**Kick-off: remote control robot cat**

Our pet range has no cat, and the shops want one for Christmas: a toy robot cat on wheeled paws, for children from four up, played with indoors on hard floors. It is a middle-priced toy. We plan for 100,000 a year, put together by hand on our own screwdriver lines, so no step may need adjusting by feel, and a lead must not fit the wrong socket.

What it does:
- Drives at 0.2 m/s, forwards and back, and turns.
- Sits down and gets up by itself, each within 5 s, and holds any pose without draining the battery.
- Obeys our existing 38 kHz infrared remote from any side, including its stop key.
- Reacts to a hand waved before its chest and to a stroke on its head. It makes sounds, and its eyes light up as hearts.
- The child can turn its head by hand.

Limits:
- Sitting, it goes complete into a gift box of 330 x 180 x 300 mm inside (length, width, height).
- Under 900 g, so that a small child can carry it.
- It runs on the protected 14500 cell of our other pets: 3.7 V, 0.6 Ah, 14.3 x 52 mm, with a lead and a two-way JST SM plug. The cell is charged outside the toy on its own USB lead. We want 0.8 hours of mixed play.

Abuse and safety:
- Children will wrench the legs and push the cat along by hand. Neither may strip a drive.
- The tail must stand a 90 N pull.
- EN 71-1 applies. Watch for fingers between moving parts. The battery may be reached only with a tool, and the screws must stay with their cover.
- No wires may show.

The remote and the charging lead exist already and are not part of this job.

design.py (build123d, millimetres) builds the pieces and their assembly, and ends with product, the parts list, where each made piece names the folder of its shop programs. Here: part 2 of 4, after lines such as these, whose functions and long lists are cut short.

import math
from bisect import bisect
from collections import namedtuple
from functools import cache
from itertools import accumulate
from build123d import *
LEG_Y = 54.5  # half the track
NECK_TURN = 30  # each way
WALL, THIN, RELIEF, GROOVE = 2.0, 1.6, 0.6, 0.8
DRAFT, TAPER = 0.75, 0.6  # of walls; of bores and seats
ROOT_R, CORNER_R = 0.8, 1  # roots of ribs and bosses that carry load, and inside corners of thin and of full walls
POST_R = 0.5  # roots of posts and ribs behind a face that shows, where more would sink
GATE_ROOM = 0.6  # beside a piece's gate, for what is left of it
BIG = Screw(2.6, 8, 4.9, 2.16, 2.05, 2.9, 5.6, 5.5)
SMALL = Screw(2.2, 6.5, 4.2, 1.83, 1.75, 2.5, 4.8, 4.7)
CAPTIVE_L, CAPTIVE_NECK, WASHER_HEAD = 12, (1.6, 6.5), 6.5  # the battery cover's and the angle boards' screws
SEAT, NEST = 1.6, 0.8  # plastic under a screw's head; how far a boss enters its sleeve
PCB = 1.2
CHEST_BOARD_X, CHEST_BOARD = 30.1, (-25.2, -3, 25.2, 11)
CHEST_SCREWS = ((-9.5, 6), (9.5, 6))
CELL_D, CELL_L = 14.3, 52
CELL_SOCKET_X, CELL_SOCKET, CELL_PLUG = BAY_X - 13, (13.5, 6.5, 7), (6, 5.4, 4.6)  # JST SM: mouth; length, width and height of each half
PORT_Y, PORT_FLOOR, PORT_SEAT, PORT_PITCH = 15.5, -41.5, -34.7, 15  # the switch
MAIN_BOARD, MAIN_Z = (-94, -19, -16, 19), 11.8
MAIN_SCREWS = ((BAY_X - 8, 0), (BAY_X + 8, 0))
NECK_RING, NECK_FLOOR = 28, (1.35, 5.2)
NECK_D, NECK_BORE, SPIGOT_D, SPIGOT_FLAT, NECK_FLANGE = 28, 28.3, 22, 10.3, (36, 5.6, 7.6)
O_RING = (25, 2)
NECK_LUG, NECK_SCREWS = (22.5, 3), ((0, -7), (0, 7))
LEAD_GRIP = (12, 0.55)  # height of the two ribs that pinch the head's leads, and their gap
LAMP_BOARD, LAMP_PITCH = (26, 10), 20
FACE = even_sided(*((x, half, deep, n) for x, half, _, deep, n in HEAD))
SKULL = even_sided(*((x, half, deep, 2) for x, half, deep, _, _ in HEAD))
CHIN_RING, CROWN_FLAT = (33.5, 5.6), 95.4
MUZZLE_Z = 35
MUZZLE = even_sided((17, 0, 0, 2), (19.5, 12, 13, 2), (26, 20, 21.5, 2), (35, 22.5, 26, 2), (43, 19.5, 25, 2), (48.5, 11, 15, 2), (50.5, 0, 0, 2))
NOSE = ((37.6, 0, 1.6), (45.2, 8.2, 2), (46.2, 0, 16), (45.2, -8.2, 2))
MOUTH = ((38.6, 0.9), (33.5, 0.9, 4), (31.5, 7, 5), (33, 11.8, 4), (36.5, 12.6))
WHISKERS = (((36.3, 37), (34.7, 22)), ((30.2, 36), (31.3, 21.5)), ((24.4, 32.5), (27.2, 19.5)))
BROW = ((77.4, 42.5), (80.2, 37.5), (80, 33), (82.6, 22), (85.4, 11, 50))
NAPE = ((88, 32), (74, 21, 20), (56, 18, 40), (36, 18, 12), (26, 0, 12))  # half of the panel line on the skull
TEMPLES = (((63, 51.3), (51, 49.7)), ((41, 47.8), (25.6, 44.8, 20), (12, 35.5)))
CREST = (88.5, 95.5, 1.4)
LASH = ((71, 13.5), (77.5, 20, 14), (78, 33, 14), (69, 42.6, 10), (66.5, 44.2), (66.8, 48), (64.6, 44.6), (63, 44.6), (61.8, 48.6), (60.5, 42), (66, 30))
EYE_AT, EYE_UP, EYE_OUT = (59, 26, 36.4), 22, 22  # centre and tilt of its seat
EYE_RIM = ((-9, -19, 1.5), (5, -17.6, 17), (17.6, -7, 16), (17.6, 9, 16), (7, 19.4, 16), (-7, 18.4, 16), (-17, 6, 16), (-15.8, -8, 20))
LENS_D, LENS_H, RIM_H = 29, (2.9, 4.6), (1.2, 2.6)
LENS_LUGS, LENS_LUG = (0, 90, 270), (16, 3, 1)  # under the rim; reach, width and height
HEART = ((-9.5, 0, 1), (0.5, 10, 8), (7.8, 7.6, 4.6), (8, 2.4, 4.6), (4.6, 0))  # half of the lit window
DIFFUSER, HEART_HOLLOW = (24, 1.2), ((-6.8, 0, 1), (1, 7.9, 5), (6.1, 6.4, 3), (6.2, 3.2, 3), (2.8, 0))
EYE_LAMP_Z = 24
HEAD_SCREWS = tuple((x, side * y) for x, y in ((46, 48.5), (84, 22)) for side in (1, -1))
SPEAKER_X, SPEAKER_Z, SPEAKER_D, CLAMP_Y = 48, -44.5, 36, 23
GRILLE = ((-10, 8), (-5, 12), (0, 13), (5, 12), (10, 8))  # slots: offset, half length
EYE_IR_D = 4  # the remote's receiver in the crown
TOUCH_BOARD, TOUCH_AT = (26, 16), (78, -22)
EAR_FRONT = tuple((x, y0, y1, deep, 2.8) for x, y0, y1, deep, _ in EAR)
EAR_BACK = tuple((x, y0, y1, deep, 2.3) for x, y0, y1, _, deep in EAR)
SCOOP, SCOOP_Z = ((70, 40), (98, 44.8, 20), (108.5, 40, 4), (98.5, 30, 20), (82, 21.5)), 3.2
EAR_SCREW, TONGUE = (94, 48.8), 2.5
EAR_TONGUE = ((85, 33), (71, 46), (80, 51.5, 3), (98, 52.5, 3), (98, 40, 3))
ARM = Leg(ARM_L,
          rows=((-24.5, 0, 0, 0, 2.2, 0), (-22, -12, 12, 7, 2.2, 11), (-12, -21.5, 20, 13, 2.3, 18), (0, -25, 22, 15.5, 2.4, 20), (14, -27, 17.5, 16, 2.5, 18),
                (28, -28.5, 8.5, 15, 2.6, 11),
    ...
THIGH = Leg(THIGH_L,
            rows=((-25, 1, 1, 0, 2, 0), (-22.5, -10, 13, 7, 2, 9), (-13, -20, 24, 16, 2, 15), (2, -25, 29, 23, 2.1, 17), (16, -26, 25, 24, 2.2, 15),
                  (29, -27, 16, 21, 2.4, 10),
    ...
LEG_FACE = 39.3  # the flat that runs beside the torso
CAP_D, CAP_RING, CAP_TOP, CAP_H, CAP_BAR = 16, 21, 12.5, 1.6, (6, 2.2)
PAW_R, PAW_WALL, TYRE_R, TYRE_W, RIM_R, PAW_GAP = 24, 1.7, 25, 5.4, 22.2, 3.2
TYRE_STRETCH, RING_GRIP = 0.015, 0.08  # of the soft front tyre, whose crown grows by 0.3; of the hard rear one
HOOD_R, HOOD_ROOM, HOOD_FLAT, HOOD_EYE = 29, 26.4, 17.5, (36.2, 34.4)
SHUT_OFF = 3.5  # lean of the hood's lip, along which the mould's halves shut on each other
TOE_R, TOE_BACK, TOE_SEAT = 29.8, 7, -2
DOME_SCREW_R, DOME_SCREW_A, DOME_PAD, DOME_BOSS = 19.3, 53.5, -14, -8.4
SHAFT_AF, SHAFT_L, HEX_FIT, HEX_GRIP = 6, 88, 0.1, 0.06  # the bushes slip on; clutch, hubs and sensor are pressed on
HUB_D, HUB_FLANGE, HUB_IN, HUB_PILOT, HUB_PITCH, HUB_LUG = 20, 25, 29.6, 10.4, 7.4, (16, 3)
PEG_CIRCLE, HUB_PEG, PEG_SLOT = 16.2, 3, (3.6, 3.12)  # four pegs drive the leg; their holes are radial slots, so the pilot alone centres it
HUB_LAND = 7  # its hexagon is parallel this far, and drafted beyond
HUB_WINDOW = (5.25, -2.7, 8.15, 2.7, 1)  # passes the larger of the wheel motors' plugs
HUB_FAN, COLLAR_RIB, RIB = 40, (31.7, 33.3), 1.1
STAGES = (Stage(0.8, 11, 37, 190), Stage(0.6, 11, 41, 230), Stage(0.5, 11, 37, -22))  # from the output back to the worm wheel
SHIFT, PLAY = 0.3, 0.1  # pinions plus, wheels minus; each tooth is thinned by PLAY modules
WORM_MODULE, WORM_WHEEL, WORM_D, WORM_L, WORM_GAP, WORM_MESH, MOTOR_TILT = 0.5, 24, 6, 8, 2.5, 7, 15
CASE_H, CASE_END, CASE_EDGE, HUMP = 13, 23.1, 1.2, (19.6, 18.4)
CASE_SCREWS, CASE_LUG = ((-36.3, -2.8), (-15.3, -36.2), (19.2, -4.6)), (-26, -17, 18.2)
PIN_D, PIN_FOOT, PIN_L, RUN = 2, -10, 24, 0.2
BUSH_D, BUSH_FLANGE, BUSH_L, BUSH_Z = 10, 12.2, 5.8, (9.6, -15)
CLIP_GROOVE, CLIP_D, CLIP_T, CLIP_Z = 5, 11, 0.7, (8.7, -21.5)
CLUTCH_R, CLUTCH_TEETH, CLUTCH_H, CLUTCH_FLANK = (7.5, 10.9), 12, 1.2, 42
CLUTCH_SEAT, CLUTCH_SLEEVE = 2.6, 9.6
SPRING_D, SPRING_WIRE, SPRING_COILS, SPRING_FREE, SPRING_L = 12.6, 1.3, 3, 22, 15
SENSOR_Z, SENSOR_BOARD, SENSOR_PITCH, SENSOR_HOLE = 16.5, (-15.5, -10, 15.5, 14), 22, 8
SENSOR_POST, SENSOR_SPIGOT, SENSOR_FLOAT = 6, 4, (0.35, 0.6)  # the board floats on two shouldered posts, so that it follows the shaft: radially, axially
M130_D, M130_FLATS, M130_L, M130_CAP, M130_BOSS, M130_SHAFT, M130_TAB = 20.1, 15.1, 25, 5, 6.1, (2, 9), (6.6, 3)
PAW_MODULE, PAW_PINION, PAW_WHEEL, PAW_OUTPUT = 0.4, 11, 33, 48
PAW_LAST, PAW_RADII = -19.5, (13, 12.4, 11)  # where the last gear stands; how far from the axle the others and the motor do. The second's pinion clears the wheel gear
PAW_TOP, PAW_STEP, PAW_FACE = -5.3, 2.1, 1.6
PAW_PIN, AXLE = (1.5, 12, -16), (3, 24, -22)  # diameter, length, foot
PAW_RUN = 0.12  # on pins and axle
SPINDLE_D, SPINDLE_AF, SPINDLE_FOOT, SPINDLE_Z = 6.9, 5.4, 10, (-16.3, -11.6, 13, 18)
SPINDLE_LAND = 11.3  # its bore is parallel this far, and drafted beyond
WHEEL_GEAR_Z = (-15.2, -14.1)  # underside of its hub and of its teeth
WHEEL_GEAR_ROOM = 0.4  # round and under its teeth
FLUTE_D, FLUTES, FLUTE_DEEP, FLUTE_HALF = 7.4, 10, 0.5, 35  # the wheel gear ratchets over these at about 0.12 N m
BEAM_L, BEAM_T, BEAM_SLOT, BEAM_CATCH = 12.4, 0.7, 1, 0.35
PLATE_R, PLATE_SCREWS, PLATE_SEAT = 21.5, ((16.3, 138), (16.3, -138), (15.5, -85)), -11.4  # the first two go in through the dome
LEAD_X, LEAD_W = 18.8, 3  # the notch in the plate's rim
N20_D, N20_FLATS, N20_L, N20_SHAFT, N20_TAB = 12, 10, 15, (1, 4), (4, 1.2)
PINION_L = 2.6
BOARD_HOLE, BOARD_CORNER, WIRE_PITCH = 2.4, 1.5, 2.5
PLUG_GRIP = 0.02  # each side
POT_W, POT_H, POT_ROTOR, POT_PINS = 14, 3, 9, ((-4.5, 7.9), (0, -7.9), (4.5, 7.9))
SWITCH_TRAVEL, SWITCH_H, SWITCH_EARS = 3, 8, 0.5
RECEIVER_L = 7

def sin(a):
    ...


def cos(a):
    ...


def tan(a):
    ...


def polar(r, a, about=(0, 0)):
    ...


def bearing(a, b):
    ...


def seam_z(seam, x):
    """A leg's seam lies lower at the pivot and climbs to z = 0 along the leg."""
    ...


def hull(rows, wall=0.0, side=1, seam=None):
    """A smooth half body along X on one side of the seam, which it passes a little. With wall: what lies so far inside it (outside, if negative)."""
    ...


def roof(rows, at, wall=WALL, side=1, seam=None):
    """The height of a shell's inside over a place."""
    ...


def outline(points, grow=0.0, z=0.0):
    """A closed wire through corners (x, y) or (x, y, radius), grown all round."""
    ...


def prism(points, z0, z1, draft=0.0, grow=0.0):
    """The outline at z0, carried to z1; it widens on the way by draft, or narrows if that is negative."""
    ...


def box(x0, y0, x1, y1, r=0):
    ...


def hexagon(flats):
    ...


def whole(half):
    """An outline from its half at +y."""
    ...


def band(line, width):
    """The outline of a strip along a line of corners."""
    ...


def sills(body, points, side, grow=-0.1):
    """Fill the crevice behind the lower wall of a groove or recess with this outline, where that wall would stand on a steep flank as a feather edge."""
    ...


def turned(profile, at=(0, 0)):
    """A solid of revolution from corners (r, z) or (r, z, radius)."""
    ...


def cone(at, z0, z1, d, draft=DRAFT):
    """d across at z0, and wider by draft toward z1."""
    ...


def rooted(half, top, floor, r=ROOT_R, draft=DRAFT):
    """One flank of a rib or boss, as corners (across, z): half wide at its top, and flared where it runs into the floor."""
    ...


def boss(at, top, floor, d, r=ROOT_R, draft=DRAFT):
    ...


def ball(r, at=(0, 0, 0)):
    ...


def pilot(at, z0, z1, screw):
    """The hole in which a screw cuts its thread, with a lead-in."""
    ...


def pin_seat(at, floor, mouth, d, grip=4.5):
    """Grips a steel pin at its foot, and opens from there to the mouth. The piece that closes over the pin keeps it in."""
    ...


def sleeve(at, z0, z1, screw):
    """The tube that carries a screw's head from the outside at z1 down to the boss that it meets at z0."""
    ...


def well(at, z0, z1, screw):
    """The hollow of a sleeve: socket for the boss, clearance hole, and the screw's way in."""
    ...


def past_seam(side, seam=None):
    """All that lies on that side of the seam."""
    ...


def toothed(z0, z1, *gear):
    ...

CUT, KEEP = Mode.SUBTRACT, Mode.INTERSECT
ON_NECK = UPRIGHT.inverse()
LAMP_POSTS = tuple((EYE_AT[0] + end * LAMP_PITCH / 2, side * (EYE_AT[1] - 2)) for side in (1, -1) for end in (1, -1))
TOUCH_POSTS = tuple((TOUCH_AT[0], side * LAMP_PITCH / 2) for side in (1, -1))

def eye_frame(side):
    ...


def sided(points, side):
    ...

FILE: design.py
def eye_pocket(side, wall):
    """The rim's flat seat, and all that lies before it."""
    frame, lean = eye_frame(side), Vector(0, 0, 0.6)
    rim = frame * outline(sided(EYE_RIM, side), 0.45 + wall, -wall)
    return Solid.extrude(Face(Pos(*(frame.from_local_coords(lean) - frame.origin - Vector(0, 0, 0.6 / frame.z_dir.Z))) * rim), (0, 0, 25))


def neck_ring(side, wall):
    """The round foot of a head shell; its floor has draft."""
    low = NECK_FLOOR[bool(wall)]
    profile = ((0, -2), (NECK_RING - wall, -2), (NECK_RING - wall, 14), (0, 14)) if wall else ((0, -2), (NECK_RING, -2), (NECK_RING, CHIN_RING[1] - 1, ROOT_R),
                                                                                               (CHIN_RING[0], CHIN_RING[1]), (CHIN_RING[0] + 0.8, 9), (0, 9))
    ring = ((ON_NECK * turned(profile)) & (Plane.XZ * prism(((low, -side), (low + 41 * tan(0.55), 40 * side), (20, 40 * side), (20, -side)), -40, 40))).solid()
    return ring.fillet(CORNER_R, ring.faces().sort_by(Axis.X)[0].edges().filter_by(GeomType.LINE, reverse=True)) if wall else ring


def under_crown(side):
    """Leaves a flat in the crown for the receiver."""
    return Plane.XZ * prism(((CROWN_FLAT + 3 * tan(1), -3 * side), (CROWN_FLAT - 40 * tan(1), 40 * side), (110, 40 * side), (110, -3 * side)), -40, 40)


def seam_holes():
    """For the neck and the receiver; each shell has half of them."""
    return [ON_NECK * cone((0, 0), -3, NECK_FLOOR[1] + 2, NECK_BORE, 0), ON_NECK * cone((0, 0), CROWN_FLAT - 3, 110, EYE_IR_D + 0.1, 0)]


def lead_grip(side):
    """A braced rib in each shell; between them the leads are pinched, so that turning the head doesn't pull at their solder joints."""
    x, gap = LEAD_GRIP
    brace = [(along, way * y, *r) for way in (1, -1) for y, along, *r in rooted(RIB / 2, x + 6, x + RIB, draft=0)[::way]]
    return prism(box(x, -5, x + RIB, 5), side * gap / 2, side * 50, 0.5) + prism(brace, side * 5, side * 50, 0.5)


def muzzle(wall):
    return Pos(0, 0, MUZZLE_Z) * hull(MUZZLE, wall)


def make_face_shell():
    with BuildPart() as room:
        add(hull(FACE, WALL) - prism(box(-10, -70, 8, 70), -2, 60, DRAFT))
        add([muzzle(WALL), neck_ring(1, WALL)])
        add([under_crown(1), *(eye_pocket(side, 1.8) for side in (1, -1))], mode=CUT)
        add([lead_grip(1), *(cone(at, 0, 50, BIG.boss) for at in HEAD_SCREWS), *(cone(at, EYE_LAMP_Z, 50, SMALL.boss) for at in LAMP_POSTS)], mode=CUT)
        fillet(room.edges(Select.NEW), POST_R)
    with BuildPart() as lashes:
        add([prism(sided(mark, side), 10, 50, -0.5) for mark in (LASH, *(band(line, 1.5) for line in WHISKERS)) for side in (1, -1)])
        add(hull(FACE, -0.5), mode=KEEP)
    with BuildPart() as crest:
        add(prism(box(CREST[0], -CREST[2], CREST[1], CREST[2], 1.3), 8, 30, -1))
        add(hull(FACE, -1.1), mode=KEEP)
    with BuildPart() as brow:
        add(prism(band(whole(BROW), 0.9), 8, 45, 0.6))
        add(hull(FACE, 0.5), mode=CUT)
        add(sills(hull(FACE), band(whole(BROW), 0.9), 1, -0.05), mode=CUT)
    with BuildPart() as nose:
        add(prism(NOSE, 52, 70, -3))
        add(muzzle(-1.1), mode=KEEP)
    with BuildPart() as mouth:
        add([prism(band(sided(MOUTH, side), 1.1), 52, 66) for side in (1, -1)])
        add(muzzle(0.5), mode=CUT)
    with BuildPart() as shell:
        add(hull(FACE))
        add(muzzle(0))
        fillet(shell.edges(Select.NEW), CORNER_R)
        add([neck_ring(1, 0), lashes.part, crest.part])
        add([brow.part, mouth.part, past_seam(-1)], mode=CUT)
        add(nose.part)
        add([eye_pocket(side, 0) for side in (1, -1)], mode=CUT)
        add(room.part, mode=CUT)
        add([*seam_holes(), *(cone((EYE_AT[0], side * EYE_AT[1]), 26, 50, 13, 0) for side in (1, -1))], mode=CUT)
        add([*(pilot(at, 0, roof(FACE, at) - 2.5, BIG) for at in HEAD_SCREWS), *(pilot(at, EYE_LAMP_Z, EYE_LAMP_Z + 5.9, SMALL) for at in LAMP_POSTS)], mode=CUT)
    return shell.part


def make_skull_shell():
    stop = NECK_LUG[0] * sin(NECK_TURN) + NECK_LUG[1] * cos(NECK_TURN)
    clamp = [(SPEAKER_X, side * CLAMP_Y) for side in (1, -1)]
    grooves = [band(line, 0.9) for line in (whole(NAPE), *(sided(line, side) for line in TEMPLES for side in (1, -1)))]
    with BuildPart() as room:
        add(hull(SKULL, WALL, -1) - prism(box(-10, -70, 8, 70), 2, -60, DRAFT))
        add(neck_ring(-1, WALL))
        add([under_crown(-1), lead_grip(-1), *(sleeve(at, 0, -60, BIG) for at in HEAD_SCREWS)], mode=CUT)
        add([*(cone(at, SPEAKER_Z + 6, -60, SMALL.boss) for at in clamp), *(cone(at, TOUCH_AT[1], -60, SMALL.boss) for at in TOUCH_POSTS),
             turned(((15.7, SPEAKER_Z), (SPEAKER_D / 2 + 0.15, SPEAKER_Z), (SPEAKER_D / 2 + 0.2, SPEAKER_Z + 2), (19.5, SPEAKER_Z + 2), (19.7, -60), (15.5, -60)),
                    (SPEAKER_X, 0))], mode=CUT)
    with BuildPart() as lines:
        add([prism(groove, -6, -56, 0.6, -0.1) for groove in grooves])
        add(hull(SKULL, 0.5, -1), mode=CUT)
        add([sill for groove in grooves for sill in sills(hull(SKULL, 0, -1), groove, -1, -0.15)], mode=CUT)
    with BuildPart() as shell:
        add(hull(SKULL, 0, -1))
        add(lines.part, mode=CUT)
        add([neck_ring(-1, 0), *(prism(sided(EAR_TONGUE, side), 1, -TONGUE) for side in (1, -1))])
        add(past_seam(1), mode=CUT)
        add(room.part, mode=CUT)
        add([cone(at, NEST, 0, BIG.well + 2.7) for at in HEAD_SCREWS])
        add([prism(box(3, side * stop, NECK_FLANGE[2], side * (stop + 2.6)), -15, -23, 0.6) for side in (1, -1)])  # stops for the neck's lug
        add([*seam_holes(), *(well(at, 0, -60, BIG) for at in HEAD_SCREWS), *(pilot(at, SPEAKER_Z + 6, SPEAKER_Z + 0.6, SMALL) for at in clamp),
             *(pilot(at, TOUCH_AT[1], roof(SKULL, at, side=-1) + 1, SMALL) for at in TOUCH_POSTS),
             *(cone((EAR_SCREW[0], side * EAR_SCREW[1]), -4, 1, SMALL.boss + 0.15, 0) for side in (1, -1)),
             *(prism(box(SPEAKER_X + x - 1.1, -half, SPEAKER_X + x + 1.1, half, 1), SPEAKER_Z - 0.5, -60) for x, half in GRILLE)], mode=CUT)
    return shell.part


def make_speaker_clamp():
    with BuildPart() as clamp:
        add(turned(((15.9, 0), (17.9, 0), (17.95, 4.8), (19.5, 4.8), (19.5, 4.8 + THIN), (16, 4.8 + THIN))))
        add([prism(box(-3.2, side * 17, 3.2, side * (CLAMP_Y + 3.2), 2.5), 4.8, 4.8 + THIN) for side in (1, -1)])
        add([cone((0, side * CLAMP_Y), 0, 8, SMALL.clear, 0) for side in (1, -1)], mode=CUT)
    return clamp.part


def lens_lugs(gap=0.0, beyond=0.0):
    """The rim holds the lens down by these, and sets the heart upright."""
    reach, width, high = LENS_LUG
    return [Rot(0, 0, a) * prism(box(LENS_D / 2 - 1, -width / 2 - gap, reach + beyond, width / 2 + gap), 0, high + gap / 2) for a in LENS_LUGS]


@cache
def make_eye_rim_right():
    low, high = RIM_H
    with BuildPart() as rim:
        add(prism(EYE_RIM, 0, high, -2))
        add(turned(((0, 0), (23, 0), (23, low - 0.5), (LENS_D / 2 + 0.6, high), (0, high))), mode=KEEP)
        add([cone((0, 0), 0, high, LENS_D + 0.35, 0), *lens_lugs(0.1, GATE_ROOM)], mode=CUT)
    return rim.part


def make_eye_rim_left():
    return mirror(make_eye_rim_right(), Plane.XZ)


def lens_body():
    edge, crown = LENS_H
    radius = ((LENS_D / 2) ** 2 + (crown - edge) ** 2) / (2 * (crown - edge))
    return cone((0, 0), 0, crown + 1, LENS_D, -1) & (Pos(0, 0, crown - radius) * Rot(0, 90, 0) * ball(radius))


def make_eye_lens():
    """Opaque, with a window for the light guide."""
    with BuildPart() as lens:
        add([lens_body(), *lens_lugs()])
        add([prism(whole(HEART), 1, 6, 0.6, 0.05), cone((0, 0), DIFFUSER[1] + 0.05, -1, DIFFUSER[0] + 2 * GATE_ROOM)], mode=CUT)
    return lens.part


def make_eye_diffuser():
    with BuildPart() as diffuser:
        add(prism(whole(HEART), 1, 6, -0.6))
        add(lens_body(), mode=KEEP)
        add(cone((0, 0), DIFFUSER[1], 0, DIFFUSER[0]))
        add(prism(whole(HEART_HOLLOW), 0, 2.6, -2), mode=CUT)
    return diffuser.part


def head_under_ear(side, gap=0.12):
    return hull(FACE if side > 0 else SKULL, -gap, side)


@cache
def make_ear_front_right():
    floor = Solid.make_loft([outline(SCOOP, 0, SCOOP_Z), outline(SCOOP, 4, SCOOP_Z + 5)], ruled=True)
    with BuildPart() as room:
        add(hull(EAR_FRONT, THIN))
        add([Solid.make_loft([outline(SCOOP, 0.8, SCOOP_Z - THIN), outline(SCOOP, 6, SCOOP_Z + 4.9)], ruled=True), cone(EAR_SCREW, 0, 8, 6.6)], mode=CUT)
    with BuildPart() as ear:
        add(hull(EAR_FRONT))
        add([floor, past_seam(-1)], mode=CUT)
        add(room.part, mode=CUT)
        add(head_under_ear(1), mode=CUT)
        add(cone(EAR_SCREW, -TONGUE, 0, SMALL.boss))
        add(pilot(EAR_SCREW, -TONGUE, 3.1, SMALL), mode=CUT)
    return ear.part


@cache
def make_ear_back_right():
    with BuildPart() as room:
        add(hull(EAR_BACK, THIN, -1))
        add(cone(EAR_SCREW, -TONGUE, -12, SMALL.well + 2.7), mode=CUT)
    with BuildPart() as ear:
        add(hull(EAR_BACK, 0, -1))
        add(past_seam(1), mode=CUT)
        add(room.part, mode=CUT)
        add(head_under_ear(-1), mode=CUT)
        add([cone(EAR_SCREW, -1, -12, SMALL.clear, 0), cone(EAR_SCREW, -TONGUE - SEAT, -12, SMALL.well)], mode=CUT)
    return ear.part


def make_ear_front_left():
    return mirror(make_ear_front_right(), Plane.XZ)


def make_ear_back_left():
    return mirror(make_ear_back_right(), Plane.XZ)


# ================================================================ Legs
INNER_FACE = LEG_FACE - LEG_Y
HUB_SCREWS = ((0, HUB_PITCH), (0, -HUB_PITCH))
PEG_ANGLES = range(45, 360, 90)
HUB_PEGS = [polar(PEG_CIRCLE / 2, a) for a in PEG_ANGLES]


def leg_hull(leg, side, wall=0.0):
    rows = tuple((x, y0, y1, *((high, n) if side > 0 else (deep, 3))) for x, y0, y1, high, n, deep in leg.rows)
    return hull(rows, wall, side, leg.seam)


def toe(leg):
    back = TOE_BACK - leg.hood[0]
    return leg.length - back, math.sqrt(TOE_R ** 2 - back ** 2)


def dome_screws(leg):
    return [polar(DOME_SCREW_R, leg.notch + a, (leg.length, 0)) for a in (DOME_SCREW_A, -DOME_SCREW_A)]


def hood_ball(leg, side, r, flat):
    return ball(r, (leg.length, 0, 0)) & prism(box(leg.length - 40, -40, leg.length + 40, 40), -side, side * flat)


def hood_opening(leg, side):
    """Where the wheel comes out of the hood. The rear lip of a hind paw is the heel that the cat sits on."""
    front, low, high = (leg.length + x for x in leg.hood)
    lean = (HOOD_FLAT + 2) * tan(SHUT_OFF)
    edge = lambda lip, rear, far, z: outline(((lip, far), (lip, 0), (rear, 0), (rear, -far), (leg.length + far, -far), (leg.length + far, far)), z=side * z)
    return Solid.make_loft([edge(front, low - (high - low) / HOOD_FLAT, 40, -1), edge(front + lean, high + (high - low) / HOOD_FLAT, 40 - lean, HOOD_FLAT + 1)], ruled=True)


def leg_joints(leg):
    """Place and height at which the two shells' screw posts meet."""
    return [(at, seam_z(leg.seam, at[0]) - (1.5 if at[0] < 40 else 3)) for at in leg.screws]


def leg_skin(leg, side):
    """The solid half of a leg with its hood: side 1 is the outer half."""
    patches, grooves, vents = ((*leg.cuffs, *leg.plates), leg.grooves, leg.vents) if side > 0 else (leg.cuffs, leg.inner_grooves, ())
    with BuildPart() as skin:
        add(leg_hull(leg, side))
        if patches:
            with BuildPart():
                add([prism(patch, -side * 10, side * 30, -0.6) for patch in patches])
                add(leg_hull(leg, side, -1.2 if leg.cuffs else -0.8), mode=KEEP)
        if grooves:
            with BuildPart(mode=CUT):
                add([prism(band(line, width), -side * 12, side * 30, 0.6, -0.2) for line, width in (*grooves, *vents)])
                add(leg_hull(leg, side, GROOVE), mode=CUT)
                for line, width in vents:
                    add(sills(leg_hull(leg, side), band(line, width), side, -0.15), mode=CUT)
        add([hood_ball(leg, side, HOOD_R, HOOD_FLAT), cone(leg.cap, side * CAP_TOP, -side * 3, CAP_RING, 2)])
        add([cone(toe(leg), 6.5 if side > 0 else TOE_SEAT, -side, 5.2),
             hood_ball(leg, side, HOOD_R + 0.5, 9) & prism(box(toe(leg)[0] - 7, 0, leg.length + 8, 40), -side * 2, side * 10, -1.5)])
        add([past_seam(-side, leg.seam), hood_opening(leg, side)], mode=CUT)
        with BuildPart(mode=CUT):  # the cap's seat, with the bar that shows through it
            add(cone(leg.cap, side * (CAP_TOP - CAP_H), side * 15, CAP_D, 0))
            add(Pos(*leg.cap) * Rot(0, 0, leg.bar) * prism(cap_bar(), side * 9, side * CAP_TOP), mode=CUT)
    return skin.part


def outer_shell(leg):
    with BuildPart() as room:
        add(leg_hull(leg, 1, WALL))
        add(hood_ball(leg, 1, HOOD_ROOM, HOOD_FLAT - THIN))
        add([cone(at, z, 30, SMALL.boss) for at, z in leg_joints(leg)], mode=CUT)
    with BuildPart() as shell:
        add(leg_skin(leg, 1))
        add(room.part, mode=CUT)
        add(ball(PAW_R + 0.7, (leg.length, 0, 0)), mode=CUT)
        add(cone((leg.length, 0), 0, 20, HOOD_EYE[0], 0), mode=CUT)
        add([cone(at, z, seam_z(leg.seam, at[0]) + 1, SMALL.boss) for at, z in leg_joints(leg)])
        add([*(pilot(at, z, leg_roof(leg, at) - 0.5, SMALL) for at, z in leg_joints(leg)), pilot(toe(leg), 0, 5.2, SMALL)], mode=CUT)
    return shell.part


def hub_ribs():
    """A ring and spokes carry a side load on the paw from the hub to the shell's walls."""
    top, ring = INNER_FACE + WALL + 3.5, (HUB_D + RIB) / 2 + 0.8
    section = lambda high, middle: [(middle + way * y, *rest) for way in (1, -1) for y, *rest in rooted(RIB / 2, high, INNER_FACE + WALL, RIB / 2)[::way]]
    spokes = [Rot(0, 0, a) * (Plane.YZ * prism(section(top - 0.3, 0), ring, 34)) for a in (20, 90, 165, 270, 340)]
    return [turned(section(top, ring)), *spokes]


def inner_shell(leg):
    flat = lambda wall: prism(box(-40, -60, 45, 60), INNER_FACE + wall, -40)
    pads = [cone(at, DOME_PAD, -20, 6.2) for at in dome_screws(leg)]
    with BuildPart() as room:
        add(leg_hull(leg, -1, WALL))
        add(flat(WALL), mode=CUT)
        fillet(room.faces().filter_by(Plane.XY).sort_by(Axis.Z)[0].edges(), CORNER_R)
        add(hood_ball(leg, -1, HOOD_ROOM, HOOD_FLAT - THIN))
        add([*(sleeve(at, z, -30, SMALL) for at, z in leg_joints(leg)), *pads], mode=CUT)
        add(hub_ribs(), mode=CUT)
    with BuildPart() as shell:
        add(leg_skin(leg, -1))
        add(flat(0), mode=CUT)
        add(room.part, mode=CUT)
        add(ball(PAW_R + 0.15, (leg.length, 0, 0)) - pads, mode=CUT)
        add(cone((leg.length, 0), 0, -20, HOOD_EYE[1], 0), mode=CUT)
        add([*(well(at, z, -30, SMALL) for at, z in leg_joints(leg)), *(cone(at, -20, 1, SMALL.clear, 0) for at in (*dome_screws(leg), *HUB_SCREWS, toe(leg))),
             cone((0, 0), -20, -10, HUB_PILOT + 0.15, 0), prism(box(0, *HUB_WINDOW[1:]), -20, -10, grow=0.1)], mode=CUT)
        with BuildSketch(Plane.XY.offset(-20)):
            with PolarLocations(PEG_CIRCLE / 2, len(PEG_ANGLES), PEG_ANGLES[0]):
                SlotOverall(*PEG_SLOT)
        extrude(amount=10, mode=CUT)
        add([*(cone(at, DOME_PAD - SEAT, -25, SMALL.well) for at in dome_screws(leg)), cone(toe(leg), TOE_SEAT, -20, SMALL.well)], mode=CUT)
    return shell.part


def leg_roof(leg, at):
    return roof(tuple(row[:5] for row in leg.rows), at, seam=leg.seam)


def cap_bar():
    return box(-CAP_BAR[0] / 2, -CAP_BAR[1] / 2, CAP_BAR[0] / 2, CAP_BAR[1] / 2)


@cache
def make_arm_outer_right():
    return outer_shell(ARM)


@cache
def make_arm_inner_right():
    return inner_shell(ARM)


@cache
def make_thigh_outer_right():
    return outer_shell(THIGH)


@cache
def make_thigh_inner_right():
    return inner_shell(THIGH)


def make_arm_outer_left():
    return mirror(make_arm_outer_right(), Plane.XZ)


def make_arm_inner_left():
    return mirror(make_arm_inner_right(), Plane.XZ)

def make_thigh_outer_left():
    return mirror(make_thigh_outer_right(), Plane.XZ)


def make_thigh_inner_left():
    return mirror(make_thigh_inner_right(), Plane.XZ)


def make_joint_cap():
    r = CAP_D / 2 - 0.12
    with BuildPart() as cap:
        add(turned(((0, 0), (r - 0.3, 0), (r, 0.3), (r, CAP_H + 0.2, 0.4), (0, CAP_H + 0.2))))
        add(prism(cap_bar(), 0, CAP_H + 1, grow=0.1), mode=CUT)
    return cap.part


def make_leg_hub():
    """Along z from the torso to the leg; x points along the leg. The back shell traps the fan at its foot."""
    face, flange, socket = LEG_FACE - HUB_IN, 1.8, hexagon(SHAFT_AF - HEX_GRIP)
    with BuildPart() as hub:
        add(cone((0, 0), 0, flange, HUB_FLANGE, 0))
        add(prism(((0, 0), polar(25, 180 - HUB_FAN), polar(25, 180 + HUB_FAN)), 0, flange), mode=KEEP)
        add(turned(((0, 0), (HUB_D / 2 - 0.3, 0), (HUB_D / 2, 0.5), (HUB_D / 2 - 0.1, face), (0, face))))
        add([prism(box(-HUB_LUG[0], -HUB_LUG[1], -9, HUB_LUG[1]), 0, flange), cone((0, 0), face, face + 5, HUB_PILOT, -TAPER),
             *(cone(at, face, face + WALL, HUB_PEG, -1) for at in HUB_PEGS)])
        with BuildPart(mode=CUT):
            add(cone((0, 0), face - flange, 0, HUB_D - 3.4))
            add([cone((0, 0), 0, face, HUB_PILOT - 0.4), *(cone(at, 0, face, SMALL.boss) for at in HUB_SCREWS)], mode=CUT)
        add([prism(socket, face + 5, face + 5 - HUB_LAND), prism(socket, face + 5 - HUB_LAND, 0, TAPER), cone((0, 0), 0, 0.9, SHAFT_AF + 1.6, -45)], mode=CUT)
        add([prism(box(*HUB_WINDOW), face - 3, face), *(pilot(at, face, 0, SMALL) for at in HUB_SCREWS)], mode=CUT)
    return hub.part


# ================================================================ Paws
def paw_centres():
    """The three compound gears from the last to the first, then the motor."""
    pitch, r, a = PAW_MODULE * (PAW_PINION + PAW_WHEEL) / 2, PAW_MODULE * (PAW_PINION + PAW_OUTPUT) / 2, PAW_LAST
    centres = [polar(r, a)]
    for following in PAW_RADII:
        r, a = following, a + math.degrees(math.acos((r * r + following * following - pitch * pitch) / (2 * r * following)))
        centres.append(polar(r, a))
    return centres


*PAW_GEARS, PAW_MOTOR = paw_centres()
PAW_LEVELS = [PAW_TOP - PAW_STEP * k for k in (2, 1, 0)]  # top face of each compound gear
PAW_GEAR_H = 2 * PAW_STEP
*PAW_SCREWS, PAW_POST = [polar(*at) for at in PLATE_SCREWS]
DOME_PADS = [polar(DOME_SCREW_R, a) for a in (DOME_SCREW_A, -DOME_SCREW_A)]
PLATE_Z = -PAW_GAP - THIN


def make_paw_dome():
    gear_tips = PAW_MODULE * (PAW_OUTPUT + 2 - 2 * SHIFT)
    with BuildPart() as room:
        add(ball(PAW_R - PAW_WALL))
        add([*(cone(at, DOME_PAD + 1.4, -25, 9.2) for at in DOME_PADS), cone((0, 0), SPINDLE_Z[0] - 0.15, -25, 6),
             *(cone(at, z - PAW_GEAR_H - 0.15, -25, 3.6) for at, z in zip(PAW_GEARS, PAW_LEVELS)),
             *(cone(at, PLATE_SEAT, -25, SMALL.well + 2.7) for at in PAW_SCREWS), cone(PAW_POST, PLATE_Z, -25, SMALL.boss)], mode=CUT)
        add(cone((0, 0), WHEEL_GEAR_Z[1] - WHEEL_GEAR_ROOM, SPINDLE_Z[1], gear_tips + 2 * WHEEL_GEAR_ROOM))
    with BuildPart() as dome:
        add(ball(PAW_R) & prism(box(-30, -30, 30, 30), -30, -PAW_GAP))
        add(room.part, mode=CUT)
        add([*(cone(at, DOME_PAD, -25, 6.5) for at in DOME_PADS), *(cone(at, PLATE_SEAT - SEAT, -25, SMALL.well) for at in PAW_SCREWS), paw_notch()], mode=CUT)
        add([cone(at, DOME_PAD, DOME_BOSS, SMALL.boss) for at in DOME_PADS])
        add([*(pilot(at, DOME_PAD, DOME_BOSS, SMALL) for at in DOME_PADS), *(cone(at, -20, 0, SMALL.clear, 0) for at in PAW_SCREWS), pilot(PAW_POST, PLATE_Z, -15, SMALL),
             pin_seat((0, 0), AXLE[2], 0, AXLE[0], 6), *(pin_seat(at, PAW_PIN[2], 0, PAW_PIN[0], 3) for at in PAW_GEARS)], mode=CUT)
    return dome.part


def paw_notch():
    """Lets the motor's lead out toward the shank."""
    return Plane.YZ * prism(((-2.6, -2), (-2, -9.5, 1.5), (2, -9.5, 1.5), (2.6, -2)), 19, 40)


def n20_outline(grow=0.0):
    half, corner = N20_FLATS / 2 + grow, math.sqrt(N20_D ** 2 - N20_FLATS ** 2) / 2 + grow * 0.6
    return Face(Wire([Edge.make_line((half, -corner), (half, corner)), Edge.make_three_point_arc((half, corner), (0, N20_D / 2 + grow), (-half, corner)),
                      Edge.make_line((-half, corner), (-half, -corner)), Edge.make_three_point_arc((-half, -corner), (0, -N20_D / 2 - grow), (half, -corner))]))


PAW_MOTOR_SEAT = Pos(*PAW_MOTOR, -PAW_GAP) * Rot(0, 0, bearing((0, 0), PAW_MOTOR))


def make_paw_plate():
    """The motor's lead is laid between two posts and into the notch, before the plate goes into the dome."""
    pocket = lambda g0, g1: PAW_MOTOR_SEAT * Solid.make_loft([n20_outline(g0).outer_wire(), Pos(0, 0, 6) * n20_outline(g1).outer_wire()], ruled=True)
    with BuildPart() as plate:
        add(cone((0, 0), PLATE_Z, -PAW_GAP, 2 * PLATE_R, 2))
        add([cone((0, 0), SPINDLE_Z[1] + 0.15, PLATE_Z, 9.3, 0.6), *(cone(at, PLATE_SEAT, PLATE_Z, SMALL.boss) for at in PAW_SCREWS), pocket(1.3, 1.2),
             *(cone(at, z + 0.15, PLATE_Z + 0.5, 3.4, 0.5) for at, z in zip(PAW_GEARS, PAW_LEVELS)), *(cone(at, -2.4, -PAW_GAP, 3.6) for at in PAW_GEARS),
             *(cone((LEAD_X - 4, side * 1.6), 2.5, -PAW_GAP, 1.6) for side in (1, -1))])
        add([pocket(0.03, 0.09), cone((0, 0), -2, -12, SPINDLE_D + 0.1, 0.5), cone(PAW_MOTOR, -6, -3, 6.8, 0), cone(PAW_POST, -6, -2, SMALL.clear, 0),
             prism(box(LEAD_X - LEAD_W / 2, -LEAD_W / 2, 30, LEAD_W / 2, 1), -6, -2), *(pilot(at, PLATE_SEAT, -2, SMALL) for at in PAW_SCREWS),
             *(cone(at, -12, PAW_PIN[2] + PAW_PIN[1] + 0.3, PAW_PIN[0] + 0.1, 0) for at in PAW_GEARS)], mode=CUT)
    return plate.part


def spindle(foot):
    (low, wheel, key, top), deep, bore = SPINDLE_Z, AXLE[2] + AXLE[1] + 0.5, AXLE[0] + PAW_RUN
    with BuildPart() as part:
        add(foot)
        add([cone((0, 0), wheel, key, SPINDLE_D, -TAPER), prism(hexagon(SPINDLE_AF), key, top, -TAPER)])
        add([cone((0, 0), deep, deep - SPINDLE_LAND, bore, 0), cone((0, 0), deep - SPINDLE_LAND, low, bore, TAPER), pilot((0, 0), top, deep, SMALL)], mode=CUT)
    return part.part


def vee(tip, reach):
    """A flute's section on +y, from the radius tip out to reach."""
    half = lambda r: (r - FLUTE_D / 2 + FLUTE_DEEP) * tan(FLUTE_HALF)
    return (-half(tip), tip), (half(tip), tip), (half(reach), reach), (-half(reach), reach)


def make_drive_spindle():
    (low, top), flange, r = SPINDLE_Z[:2], WHEEL_GEAR_Z[0] - 0.05, FLUTE_D / 2
    with BuildPart() as foot:
        add(cone((0, 0), flange, top, FLUTE_D, 0))
        add([Rot(0, 0, 360 * k / FLUTES) * prism(vee(r - BEAM_CATCH - 0.05, r + 0.5), flange, top) for k in range(FLUTES)], mode=CUT)
        add(cone((0, 0), low, flange, SPINDLE_FOOT, -1))
    return spindle(foot.part)


def make_wheel_gear():
    """Turns on the drive spindle. The catches of its two beams lie in the flutes, and ride out of them when a child pushes the cat along."""
    (hub, under), top, r = WHEEL_GEAR_Z, SPINDLE_Z[1], FLUTE_D / 2 + 0.05
    with BuildPart() as gear:
        add([toothed(under, top, PAW_MODULE, PAW_OUTPUT, -SHIFT), cone((0, 0), under, hub, PAW_MODULE * (PAW_OUTPUT - 3.5), -1)])
        with BuildSketch(Plane.XY.offset(hub)):
            Circle(r - 0.01)
            with Locations(*((0, side * y) for y in (r - BEAM_SLOT / 2, r + BEAM_T + BEAM_SLOT / 2) for side in (1, -1))):
                SlotOverall(BEAM_L, BEAM_SLOT)
        extrude(amount=top - hub, mode=CUT)
        add([Rot(0, 0, a) * prism(vee(FLUTE_D / 2 - BEAM_CATCH, r + 0.1), hub, top) for a in (0, 180)])
    return gear.part


def make_idler_spindle():
    return spindle(cone((0, 0), *SPINDLE_Z[:2], SPINDLE_FOOT, -1))


def make_paw_gear():
    with BuildPart() as gear:
        add([toothed(0, -PAW_FACE, PAW_MODULE, PAW_WHEEL, -SHIFT), toothed(-PAW_FACE, -PAW_GEAR_H, PAW_MODULE, PAW_PINION, SHIFT)])
        add(cone((0, 0), 0, -PAW_GEAR_H, PAW_PIN[0] + PAW_RUN, 0), mode=CUT)
    return gear.part


def make_motor_pinion():
    with BuildPart() as pinion:
        add(toothed(0, PINION_L, PAW_MODULE, PAW_PINION, SHIFT))
        add(cone((0, 0), 0, PINION_L, N20_SHAFT[0], 0), mode=CUT)
    return pinion.part


def make_wheel():
    key, top, edge = *SPINDLE_Z[2:], TYRE_W / 2
    inside, bore = PAW_R - PAW_WALL, RIM_R - THIN
    mouth, land, hub, skirt = ((r, math.sqrt(round_r ** 2 - r ** 2))
                               for r, round_r in ((SMALL.well / 2 + 0.05, PAW_R), (PAW_R - 0.3, PAW_R), (4.8, inside), (bore - 0.15, inside)))
    with BuildPart() as wheel:
        with BuildSketch(Plane.XZ):
            with BuildLine():
                Polyline(skirt, (bore, -edge), (RIM_R - TYRE_W * tan(TAPER), -edge), (RIM_R, edge), (land[0] + 0.02, edge), land)
                RadiusArc(land, mouth, -PAW_R)
                Polyline(mouth, (mouth[0] - 0.05, top + SEAT), (SMALL.clear / 2, top + SEAT), (SMALL.clear / 2, key + 0.2), (hub[0] - 0.1, key + 0.2), hub)
                RadiusArc(hub, skirt, inside)
            make_face()
        revolve(axis=Axis.Z)
        add(prism(hexagon(SPINDLE_AF + HEX_FIT), key, top, -TAPER), mode=CUT)
    return wheel.part


def tread(bore):
    edge = TYRE_W / 2
    with BuildPart() as tyre:
        with BuildSketch(Plane.XZ):
            with BuildLine():
                Polyline((TYRE_R - 0.7, edge), (bore, edge), (bore - TYRE_W * tan(TAPER), -edge), (TYRE_R - 0.7, -edge))
                ThreePointArc((TYRE_R - 0.7, -edge), (TYRE_R, 0), (TYRE_R - 0.7, edge))
            make_face()
        revolve(axis=Axis.Z)
    return tyre.part


def make_tyre():
    return tread(RIM_R / (1 + TYRE_STRETCH))


def make_rear_tyre():
    """Hard and slippery: it skids sideways when the front wheels steer."""
    return tread(RIM_R - RING_GRIP / 2)


# ================================================================ Leg gearbox
GEAR_AT = [*accumulate(STAGES, lambda at, s: polar(s.module * (s.pinion + s.wheel) / 2, s.way, at), initial=(0, 0))][1:]  # third, second and first compound gear
GEAR_Z = ((-0.5, 7.4, 10.8), (3, 6, 11.1), (-1.7, 1.7, 6.5))  # underside, step and top of each
GEAR_RECESS = (1.5, 1.2)  # depth of the ring in the third and the second gear's web; the gate lies on its floor
WORM_AT = polar((WORM_MODULE * WORM_WHEEL + WORM_D) / 2, MOTOR_TILT - 90, GEAR_AT[2])
MOTOR_AT = polar(WORM_MESH, MOTOR_TILT, WORM_AT)
MOTOR_SEAT = Location(Plane((*MOTOR_AT, 0), x_dir=(0, 0, 1), z_dir=(-cos(MOTOR_TILT), -sin(MOTOR_TILT), 0)))
CASE_FLOOR = CASE_H - THIN
SENSOR_SCREWS, SENSOR_FIT = ((SENSOR_PITCH / 2, 0), (-SENSOR_PITCH / 2, 0)), SENSOR_SPIGOT + 2 * SENSOR_FLOAT[0]


def by_motor(back, down, r=0):
    """A place so far behind the motor's front, and so far below its axis."""
    return (*polar(down, MOTOR_TILT - 90, polar(back, MOTOR_TILT, MOTOR_AT)), r)


def case_outline():
    end, flat = M130_L + 0.1 + THIN, M130_FLATS / 2 + 0.2 + THIN
    return (by_motor(end, flat, 2.5), by_motor(end, -11.5, 2), (CASE_END, -8.6, 3), (CASE_END, 0, 3), (12.5, 17.6, 10), (-8, 17.6, 12), (-13.8, MAIN_Z - 0.05, 2),
            (-29, MAIN_Z - 0.05, 12),
            (-41, -2, 4), (-41, -27.1, 11.5), (-23.8, -27.1, 1), (-20.2, -40.1, 3.5), (-11.2, -40.1, 3.5), by_motor(-2, flat, 1))


def motor_notches():
    """Where the motor's front boss and its terminals pass; each half of the case has half of them."""
    return MOTOR_SEAT * cone((0, 0), -1, 3, M130_BOSS + 0.1, 0), MOTOR_SEAT * prism(((-8, -2.9), (0, -3.3), (8, -2.9), (8, 2.9), (0, 3.3), (-8, 2.9)), 1 - M130_L,
                                                                                    -M130_L - 12)


def case_half(side):
    flat, floor = M130_FLATS / 2 + 0.15, -1 if side > 0 else 0
    with BuildPart() as room:
        add(prism(case_outline(), 0, side * CASE_FLOOR, -DRAFT, -THIN))
        fillet(room.faces().sort_by(Axis.Z)[floor].edges(), ROOT_R)
        add([prism((by_motor(-0.05, -5), by_motor(-1.35, -5), by_motor(-1.35, 10), by_motor(-0.05, 10)), side * CASE_H, 0, -0.5),  # the motor's cradle
             prism((by_motor(22, -flat), by_motor(22, -flat - 1.4), by_motor(27, -flat - 1.4), by_motor(27, -flat)), side * CASE_H, 0, -0.5),
             *(prism((by_motor(s, -3), by_motor(s + 1.2, -3), by_motor(s + 1.2, 10), by_motor(s, 10)), side * (M130_D / 2 + 0.05), side * CASE_H) for s in (4, 16))],
            mode=CUT)
        add([*(cone(at, 0, side * CASE_H, SMALL.well + 2.7 if side > 0 else SMALL.boss + 2.6) for at in CASE_SCREWS),
             *(cone(at, z, side * CASE_H, 4.6) for at, z in pin_bosses(side) if abs(z) < CASE_FLOOR)], mode=CUT)
    x, y, reach = CASE_LUG
    with BuildPart() as half:
        add(prism(case_outline(), 0, side * CASE_H, -DRAFT))
        fillet(half.faces().sort_by(Axis.Z)[floor].edges(), CASE_EDGE)
        add(room.part, mode=CUT)
        add(prism(box(x - 4.5, y - 2.5, x + 4.5, y), side * (CASE_H - 0.5), side * (reach + 3), -0.5))  # foot
        add(Plane.XZ * prism(((x - 1.45, side * (reach - 1.45), 1.4), (x + 1.45, side * (reach - 1.45), 1.4), (x + 1.6, side * 25), (x - 1.6, side * 25)), -y - 1,
                             -y + 4), mode=CUT)
        add(motor_notches(), mode=CUT)
    return half.part


def pin_bosses(side):
    return [(at, z[2] + 0.15 if side > 0 else z[0] - 0.15) for at, z in zip(GEAR_AT, GEAR_Z)]


def make_gearbox_base():
    d, deep = HUMP
    with BuildPart() as base:
        add(case_half(-1))
        add([boss((0, 0), -deep, -CASE_H, d, draft=2), boss((0, 0), CLIP_Z[1] + CLIP_T + 0.3, -deep, BUSH_D + 3.2),
             *(cone(at, z, -1, 4.6) for at, z in pin_bosses(-1) if z > 0),
             *(cone(at, NEST, 0, SMALL.boss) for at in CASE_SCREWS)])
        add([turned(((0, THIN - deep), (d / 2 - THIN, THIN - deep, ROOT_R), (d / 2 - THIN + (deep - THIN - 5) * tan(2), -5), (0, -5))), cone((0, 0), -25, -15, BUSH_D + RUN, 0), *(pin_seat(at, PIN_FOOT, 5, PIN_D) for at in GEAR_AT),
             *(pilot(at, NEST, -CASE_FLOOR, SMALL) for at in CASE_SCREWS)], mode=CUT)
    return base.part


def make_gearbox_cover():
    """One of the angle board's spigots is oval, and keeps it from turning."""
    top = SENSOR_Z + PCB + SENSOR_FLOAT[1]
    with BuildPart() as cover:
        add(case_half(1))
        add([boss((0, 0), BUSH_Z[0] + BUSH_L - 0.2, CASE_H, BUSH_D + 3.2), *(boss(at, PIN_FOOT + PIN_L + 1.4, CASE_H, 4.6) for at in GEAR_AT),
             *(cone(at, SENSOR_Z, CASE_H, SENSOR_POST) for at in SENSOR_SCREWS)])
        with BuildSketch(Plane.XY.offset(SENSOR_Z)):
            with Locations(SENSOR_SCREWS[0]):
                Circle(SENSOR_SPIGOT / 2)
            with Locations(SENSOR_SCREWS[1]):
                SlotOverall(SENSOR_FIT - 0.1, SENSOR_SPIGOT, rotation=90)
        extrude(amount=top - SENSOR_Z)
        add([cone((0, 0), 10, 20, BUSH_D + RUN, 0), *(cone(at, 5, PIN_FOOT + PIN_L + 0.2, PIN_D + 0.1, 0) for at in GEAR_AT),
             *(well(at, NEST, 20, SMALL) for at in CASE_SCREWS), *(pilot(at, top, CASE_FLOOR - 1, SMALL) for at in SENSOR_SCREWS)], mode=CUT)
    return cover.part


def compound(wheel, pinion, recess=None):
    """wheel and pinion: from, to, module, teeth and shift. recess: from, to, inner and outer radius of the ring that thins the wheel's web."""
    with BuildPart() as gear:
        add([toothed(*wheel), toothed(*pinion)])
        add(cone((0, 0), -20, 20, PIN_D + RUN, 0), mode=CUT)
        if recess:
            z0, z1, inner, outer = recess
            add(turned(((inner, z0), (outer, z0), (outer - 0.1, z1), (inner + 0.1, z1))), mode=CUT)
    return gear.part


def make_first_gear():
    low, step, top = GEAR_Z[2]
    return compound((low, step, WORM_MODULE, WORM_WHEEL, 0, 1.5 * PLAY), (step, top, STAGES[2].module, STAGES[2].pinion, SHIFT))


def make_second_gear():
    low, step, top = GEAR_Z[1]
    return compound((low, step, STAGES[2].module, STAGES[2].wheel, -SHIFT), (step, top, STAGES[1].module, STAGES[1].pinion, SHIFT), (low, low + GEAR_RECESS[1], 3, 6.8))


def make_third_gear():
    low, step, top = GEAR_Z[0]
    return compound((step, top, STAGES[1].module, STAGES[1].wheel, -SHIFT), (low, step, STAGES[0].module, STAGES[0].pinion, SHIFT), (top, top - GEAR_RECESS[0], 3, 9.4))


def clutch_teeth(grow):
    top = 0.5 + grow
    foot, tip = top + (CLUTCH_H + grow) * tan(CLUTCH_FLANK), CLUTCH_SEAT - CLUTCH_H - grow
    tooth = Plane.YZ * prism(((-foot, CLUTCH_SEAT), (foot, CLUTCH_SEAT), (top, tip), (-top, tip)), CLUTCH_R[0] - 10 * grow, CLUTCH_R[1] - 0.2 + 10 * grow)
    return [Rot(0, 0, 360 * k / CLUTCH_TEETH) * tooth for k in range(CLUTCH_TEETH)]


def make_output_gear():
    """Turns and slides on the clutch's round sleeve. The spring holds it up against the teeth; an overload pushes it down."""
    with BuildPart() as gear:
        add(toothed(0, 6.8, STAGES[0].module, STAGES[0].wheel, -SHIFT))
        add(cone((0, 0), CLUTCH_SEAT, 7, 2 * (CLUTCH_R[1] + GATE_ROOM), 1), mode=CUT)
        add([cone((0, 0), 0, CLUTCH_SEAT, CLUTCH_SLEEVE + RUN - 0.05, TAPER), *clutch_teeth(0.02)], mode=CUT)
    return gear.part


def make_clutch():
    """Stays against the shaft's clip: under torque it could not slide on the hexagon."""
    r, foot, back, top = CLUTCH_SLEEVE / 2, -5, CLUTCH_SEAT + 2.2, CLIP_Z[0]
    with BuildPart() as clutch:
        add(turned(((0, foot), (r - 0.4, foot), (r - 0.08, foot + 0.4), (r, CLUTCH_SEAT), (CLUTCH_R[1], CLUTCH_SEAT), (CLUTCH_R[1] - 0.04, back), (r + 0.5, back),
                    (r + 0.45, top), (0, top))))
        add(clutch_teeth(0))
        add([prism(hexagon(SHAFT_AF - HEX_GRIP), top, CLUTCH_SEAT), prism(hexagon(SHAFT_AF - HEX_GRIP), CLUTCH_SEAT, foot, TAPER), cone((0, 0), top, top - 0.7, SHAFT_AF + 1.2, -45)],
            mode=CUT)
    return clutch.part


def make_clutch_spring():
    with BuildPart() as spring:
        with BuildSketch():
            Circle(SPRING_D / 2)
            Circle(SPRING_D / 2 - SPRING_WIRE, mode=CUT)
        extrude(amount=SPRING_L)
    return spring.part


def make_shaft_bush():
    with BuildPart() as bush:
        add(turned(((0, 0), (BUSH_FLANGE / 2, 0), (BUSH_FLANGE / 2, THIN), (BUSH_D / 2, THIN), (BUSH_D / 2 - 0.04, BUSH_L - 0.3), (BUSH_D / 2 - 0.34, BUSH_L),
                    (0, BUSH_L))))
        add(prism(hexagon(SHAFT_AF + HEX_FIT), BUSH_L, 0, 0.1), mode=CUT)
    return bush.part


def make_cross_shaft():
    end, r = SHAFT_L / 2, SHAFT_AF / 2
    with BuildPart() as shaft:
        add(prism(hexagon(SHAFT_AF), -end, end))
        add(turned(((0, -end), (r - 0.3, -end), (r + 0.7, 1 - end), (r + 0.7, end - 1), (r - 0.3, end), (0, end))), mode=KEEP)
        add([turned(box(CLIP_GROOVE / 2, z0, 5, z0 + CLIP_T + 0.05)) for z0 in groove_starts()], mode=CUT)
    return shaft.part


def groove_starts():
    """The spring presses both clips outward."""
    return CLIP_Z[0] - 0.05, CLIP_Z[1]


def worm_groove():
    """Radius and half width at the root and at the tip."""
    root, tip = WORM_D / 2 - 1.25 * WORM_MODULE, WORM_D / 2 + WORM_MODULE
    return [(r, math.pi * WORM_MODULE / 4 + (r - WORM_D / 2) * tan(20)) for r in (root, tip + 0.1)]


def make_worm():
    lead, ((root, narrow), (tip, wide)) = math.pi * WORM_MODULE, worm_groove()
    turn = Solid.sweep(Face(Plane.XZ * outline(((root, -narrow), (tip, -wide), (tip, wide), (root, narrow)))), Wire([Edge.make_helix(lead, lead, WORM_D / 2)]),
                       is_frenet=True)
    with BuildPart() as worm:
        Cylinder(WORM_D / 2 + WORM_MODULE, WORM_L, align=(Align.CENTER, Align.CENTER, Align.MIN), rotation=(0, 0, 40))
        for k in range(-1, math.ceil(WORM_L / lead) + 1):
            add(Pos(0, 0, k * lead) * turn, mode=CUT)
        add(cone((0, 0), 0, WORM_L, M130_SHAFT[0], 0), mode=CUT)
    return worm.part


# ================================================================ Boards
def board(edge, holes, d=BOARD_HOLE):
    with BuildPart() as card:
        with BuildSketch():
            add(Face(outline(box(*edge, BOARD_CORNER))))
            with Locations(*holes):
                Circle(d / 2, mode=CUT)
        extrude(amount=PCB)
    return card.part


LAMP_EDGE = (-LAMP_BOARD[0] / 2, -LAMP_BOARD[1] / 2, LAMP_BOARD[0] / 2, LAMP_BOARD[1] / 2)
LAMP_HOLES = ((LAMP_PITCH / 2, 0), (-LAMP_PITCH / 2, 0))
TOUCH_EDGE = (-TOUCH_BOARD[0] / 2, -TOUCH_BOARD[1] / 2, TOUCH_BOARD[0] / 2, TOUCH_BOARD[1] / 2)


def make_main_board():
    return board(MAIN_BOARD, MAIN_SCREWS)


def make_chest_board():
    return board(CHEST_BOARD, CHEST_SCREWS)


def make_lamp_board():
    return board(LAMP_EDGE, LAMP_HOLES)


def make_touch_board():
    return board(TOUCH_EDGE, LAMP_HOLES)


def make_angle_board():
    with BuildPart() as card:
        add(board(SENSOR_BOARD, SENSOR_SCREWS, SENSOR_FIT))
        add(cone((0, 0), 0, PCB, SENSOR_HOLE, 0), mode=CUT)
    return card.part


def tapping(screw):
    r, head = screw.d / 2, screw.head / 2
    with BuildPart() as part:
        add(turned(((0, -screw.length), (0.2 * r, -screw.length), (r, 1.6 * r - screw.length), (r, 0), (head, 0), (head, 0.58 * screw.high), (0.67 * head, screw.high),
                    (0, screw.high))))
        with BuildSketch(Plane.XY.offset(screw.high)):  # cross recess
            Rectangle(head * 1.1, 0.5)
            Rectangle(0.5, head * 1.1)
        extrude(amount=-1, mode=CUT)
    return part.part


def make_big_screw():
    return tapping(BIG)


def make_small_screw():
    return tapping(SMALL)


def make_cover_screw():
    """Captive: its neck slides in the cover, and its thread can't pass."""
    d, length = CAPTIVE_NECK
    with BuildPart() as screw:
        add(tapping(SMALL._replace(length=CAPTIVE_L)))
        add(turned(box(d / 2, -length, SMALL.d, 0)), mode=CUT)
    return screw.part


def make_angle_board_screw():
    with BuildPart() as screw:
        add([tapping(SMALL), cone((0, 0), 0, 0.6, WASHER_HEAD, 0)])
    return screw.part


def dowel(d, length):
    r, c = d / 2, d / 10
    with BuildPart() as pin:
        add(turned(((0, 0), (r - c, 0), (r, c), (r, length - c), (r - c, length), (0, length))))
    return pin.part


def make_gear_pin():
    return dowel(PIN_D, PIN_L)


def make_paw_pin():
    return dowel(*PAW_PIN[:2])


def make_axle():
    return dowel(*AXLE[:2])


def make_shaft_clip():
    with BuildPart() as clip:
        with BuildSketch():
            Circle(CLIP_D / 2)
            Circle(CLIP_GROOVE / 2, mode=CUT)
            Polygon((0, -2.05), (2.5, -2.05), (6, -2.8), (6, 2.8), (2.5, 2.05), (0, 2.05), align=None, mode=CUT)
        extrude(amount=CLIP_T)
    return clip.part


def make_neck_ring():
    with BuildPart() as ring:
        Torus(sum(O_RING) / 2, O_RING[1] / 2)
    return ring.part


def make_leg_motor():
    with BuildPart() as motor:
        for less, z0, z1 in ((0, 0, M130_CAP - M130_L), (1, M130_CAP - M130_L, -M130_L)):  # can and end cap
            with BuildSketch(Plane.XY.offset(z0)):
                Circle((M130_D - less) / 2)
                Rectangle(M130_D + 1, M130_FLATS - less, mode=KEEP)
            extrude(amount=z1 - z0)
        fillet(motor.faces().sort_by(Axis.Z)[-1].edges(), 0.9)
        add(cone((0, 0), 1.6, -M130_L - 1.5, M130_BOSS, 0))
        add([prism(box(x - 0.2, -1, x + 0.2, 1), -M130_L, -M130_L - M130_TAB[1]) for x in (M130_TAB[0], -M130_TAB[0])])
        add(cone((0, 0), 2, -2.6, M130_SHAFT[0] + 0.04, 0), mode=CUT)
    return motor.part


def knurl(d, z0, z1, rise):
    """Straight ridges, which cut their way into the bore."""
    return prism([polar(d / 2 + (rise if k % 2 else -rise / 2), 18 * k) for k in range(20)], z0, z1)


def make_leg_motor_shaft():
    with BuildPart() as shaft:
        add(cone((0, 0), -2.5, M130_SHAFT[1], M130_SHAFT[0], 0))
        chamfer(shaft.edges().group_by(Axis.Z)[-1], 0.2)
        add(knurl(M130_SHAFT[0], WORM_GAP + 0.5, M130_SHAFT[1] - 1, 0.03))
    return shaft.part


def make_wheel_motor():
    with BuildPart() as motor:
        extrude(n20_outline(), N20_L, dir=(0, 0, 1))
        add([cone((0, 0), -0.7, 0, 4, 0), *(prism(box(-0.6, y - 0.15, 0.6, y + 0.15), N20_L, N20_L + N20_TAB[1]) for y in (N20_TAB[0], -N20_TAB[0]))])
        add(cone((0, 0), -1, 3.1, N20_SHAFT[0] + 0.04, 0), mode=CUT)
    return motor.part


def make_wheel_motor_shaft():
    with BuildPart() as shaft:
        add(cone((0, 0), 3, -N20_SHAFT[1], N20_SHAFT[0], 0))
        chamfer(shaft.edges().group_by(Axis.Z)[0], 0.1)
        add(knurl(N20_SHAFT[0], 0.3 - N20_SHAFT[1], PINION_L - N20_SHAFT[1], 0.045))
    return shaft.part


def make_speaker():
    """Gasket at z = 0, then cone, basket, magnet and terminal plate."""
    r = SPEAKER_D / 2
    with BuildPart() as speaker:
        add(turned(((0, -0.7), (5.8, -2.2), (12.3, -0.5), (r - 2.4, -0.5), (r - 2.4, 0), (r, 0), (r, -1.2), (15.3, -1.2), (14.9, -3.5), (8, -3.5), (8, -5.5, 0.5),
                    (0, -5.5))))
        add(prism(box(-3, -14.2, 3, -8.3), -3.5, -4.2))
    return speaker.part


def make_cell():
    with BuildPart() as cell:
        Cylinder(CELL_D / 2, CELL_L, rotation=(0, 90, 0))
        fillet(cell.edges().filter_by(GeomType.CIRCLE), 0.8)
    return cell.part


def make_switch():
    with BuildPart() as switch:
        with BuildSketch():
            SlotCenterToCenter(PORT_PITCH, 5.4)
            with GridLocations(PORT_PITCH, 0, 2, 1):
                Circle(BOARD_HOLE / 2, mode=CUT)
        extrude(amount=SWITCH_EARS)
        add([prism(box(-5.2, -2.7, 5.2, 2.7), 0, 5.2), *(prism(box(x - 0.6, -0.2, x + 0.6, 0.2), 5.2, SWITCH_H) for x in (-3, 0, 3))])
        add([prism(box(-1.5 - SWITCH_TRAVEL / 2, -1.55, 1.5 + SWITCH_TRAVEL / 2, 1.55), 0, 1), prism(box(-4.4, -2.15, 4.4, 2.15), 1, 3.1)], mode=CUT)
    return switch.part


def make_switch_lever():
    with BuildPart() as lever:
        add([prism(box(-1.5, -1.5, 1.5, 1.5), 1.05, -9), prism(box(-2.8, -2.1, 2.8, 2.1), 1.05, 3.05)])
    return lever.part


def cell_plug(grip):
    """JST SMP-02V-BC, along x with its shoulder at x = 0. The rib is its key."""
    out, width, high = CELL_PLUG
    with BuildPart() as plug:
        add([prism(box(-out, -width / 2, 0, width / 2), -high / 2, high / 2), prism(box(0, 0.4 - width / 2 - grip, 7, width / 2 - 0.4 + grip), -1.6, 1.6),
             prism(box(0, -0.5, 7, 0.5), 1.6, high / 2)])
    return plug.part


def make_cell_plug():
    out, _, high = CELL_PLUG
    under = -CELL_SOCKET[2] / 2 - 0.1
    with BuildPart() as plug:
        add(cell_plug(PLUG_GRIP))
        add([prism(box(-3, -1.5, -1.5, 1.5), -high / 2, under), prism(box(-out, -1.5, 5, 1.5), under, under - 1)])  # latch
    return plug.part


def make_cell_socket():
    """JST SMR-02V-B."""
    length, width, high = CELL_SOCKET
    with BuildPart() as socket:
        add(prism(box(0, -width / 2, length, width / 2), -high / 2, high / 2))
        add(cell_plug(0), mode=CUT)
    return socket.part


def make_potentiometer():
    half = POT_W / 2
    with BuildPart() as body:
        add(prism(box(-half, -half, half, half, 2), 0, POT_H))
        add([prism(box(x - 0.5, y - 1, x + 0.5, y + 1), 0, 0.3) for x, y in POT_PINS])
        add(potentiometer_rotor(0.05), mode=CUT)
    return body.part


def potentiometer_rotor(gap):
    r = POT_ROTOR / 2 + gap
    return turned(((0, 0.05 - gap), (r, 0.05 - gap), (r, 0.8 - gap), (r + 1, 0.8 - gap), (r + 1, 2.2 + gap), (r, 2.2 + gap), (r, POT_H), (0, POT_H)))


def make_potentiometer_rotor():
    with BuildPart() as rotor:
        add(potentiometer_rotor(0))
        add(prism(hexagon(SHAFT_AF - HEX_GRIP / 2), 0, POT_H), mode=CUT)
    return rotor.part


def make_receiver():
    with BuildPart() as receiver:
        add([prism(box(-2.5, -3, 2.5, 3), -0.05, -3.5), *(prism(box(-0.2, y - 0.25, 0.2, y + 0.25), -3.5, -RECEIVER_L) for y in (-2.5, 0, 2.5))])
        add(turned(((0, -0.05), (EYE_IR_D / 2, -0.05), (EYE_IR_D / 2, 3.7, 1.2), (0, 3.7))))
    return receiver.part
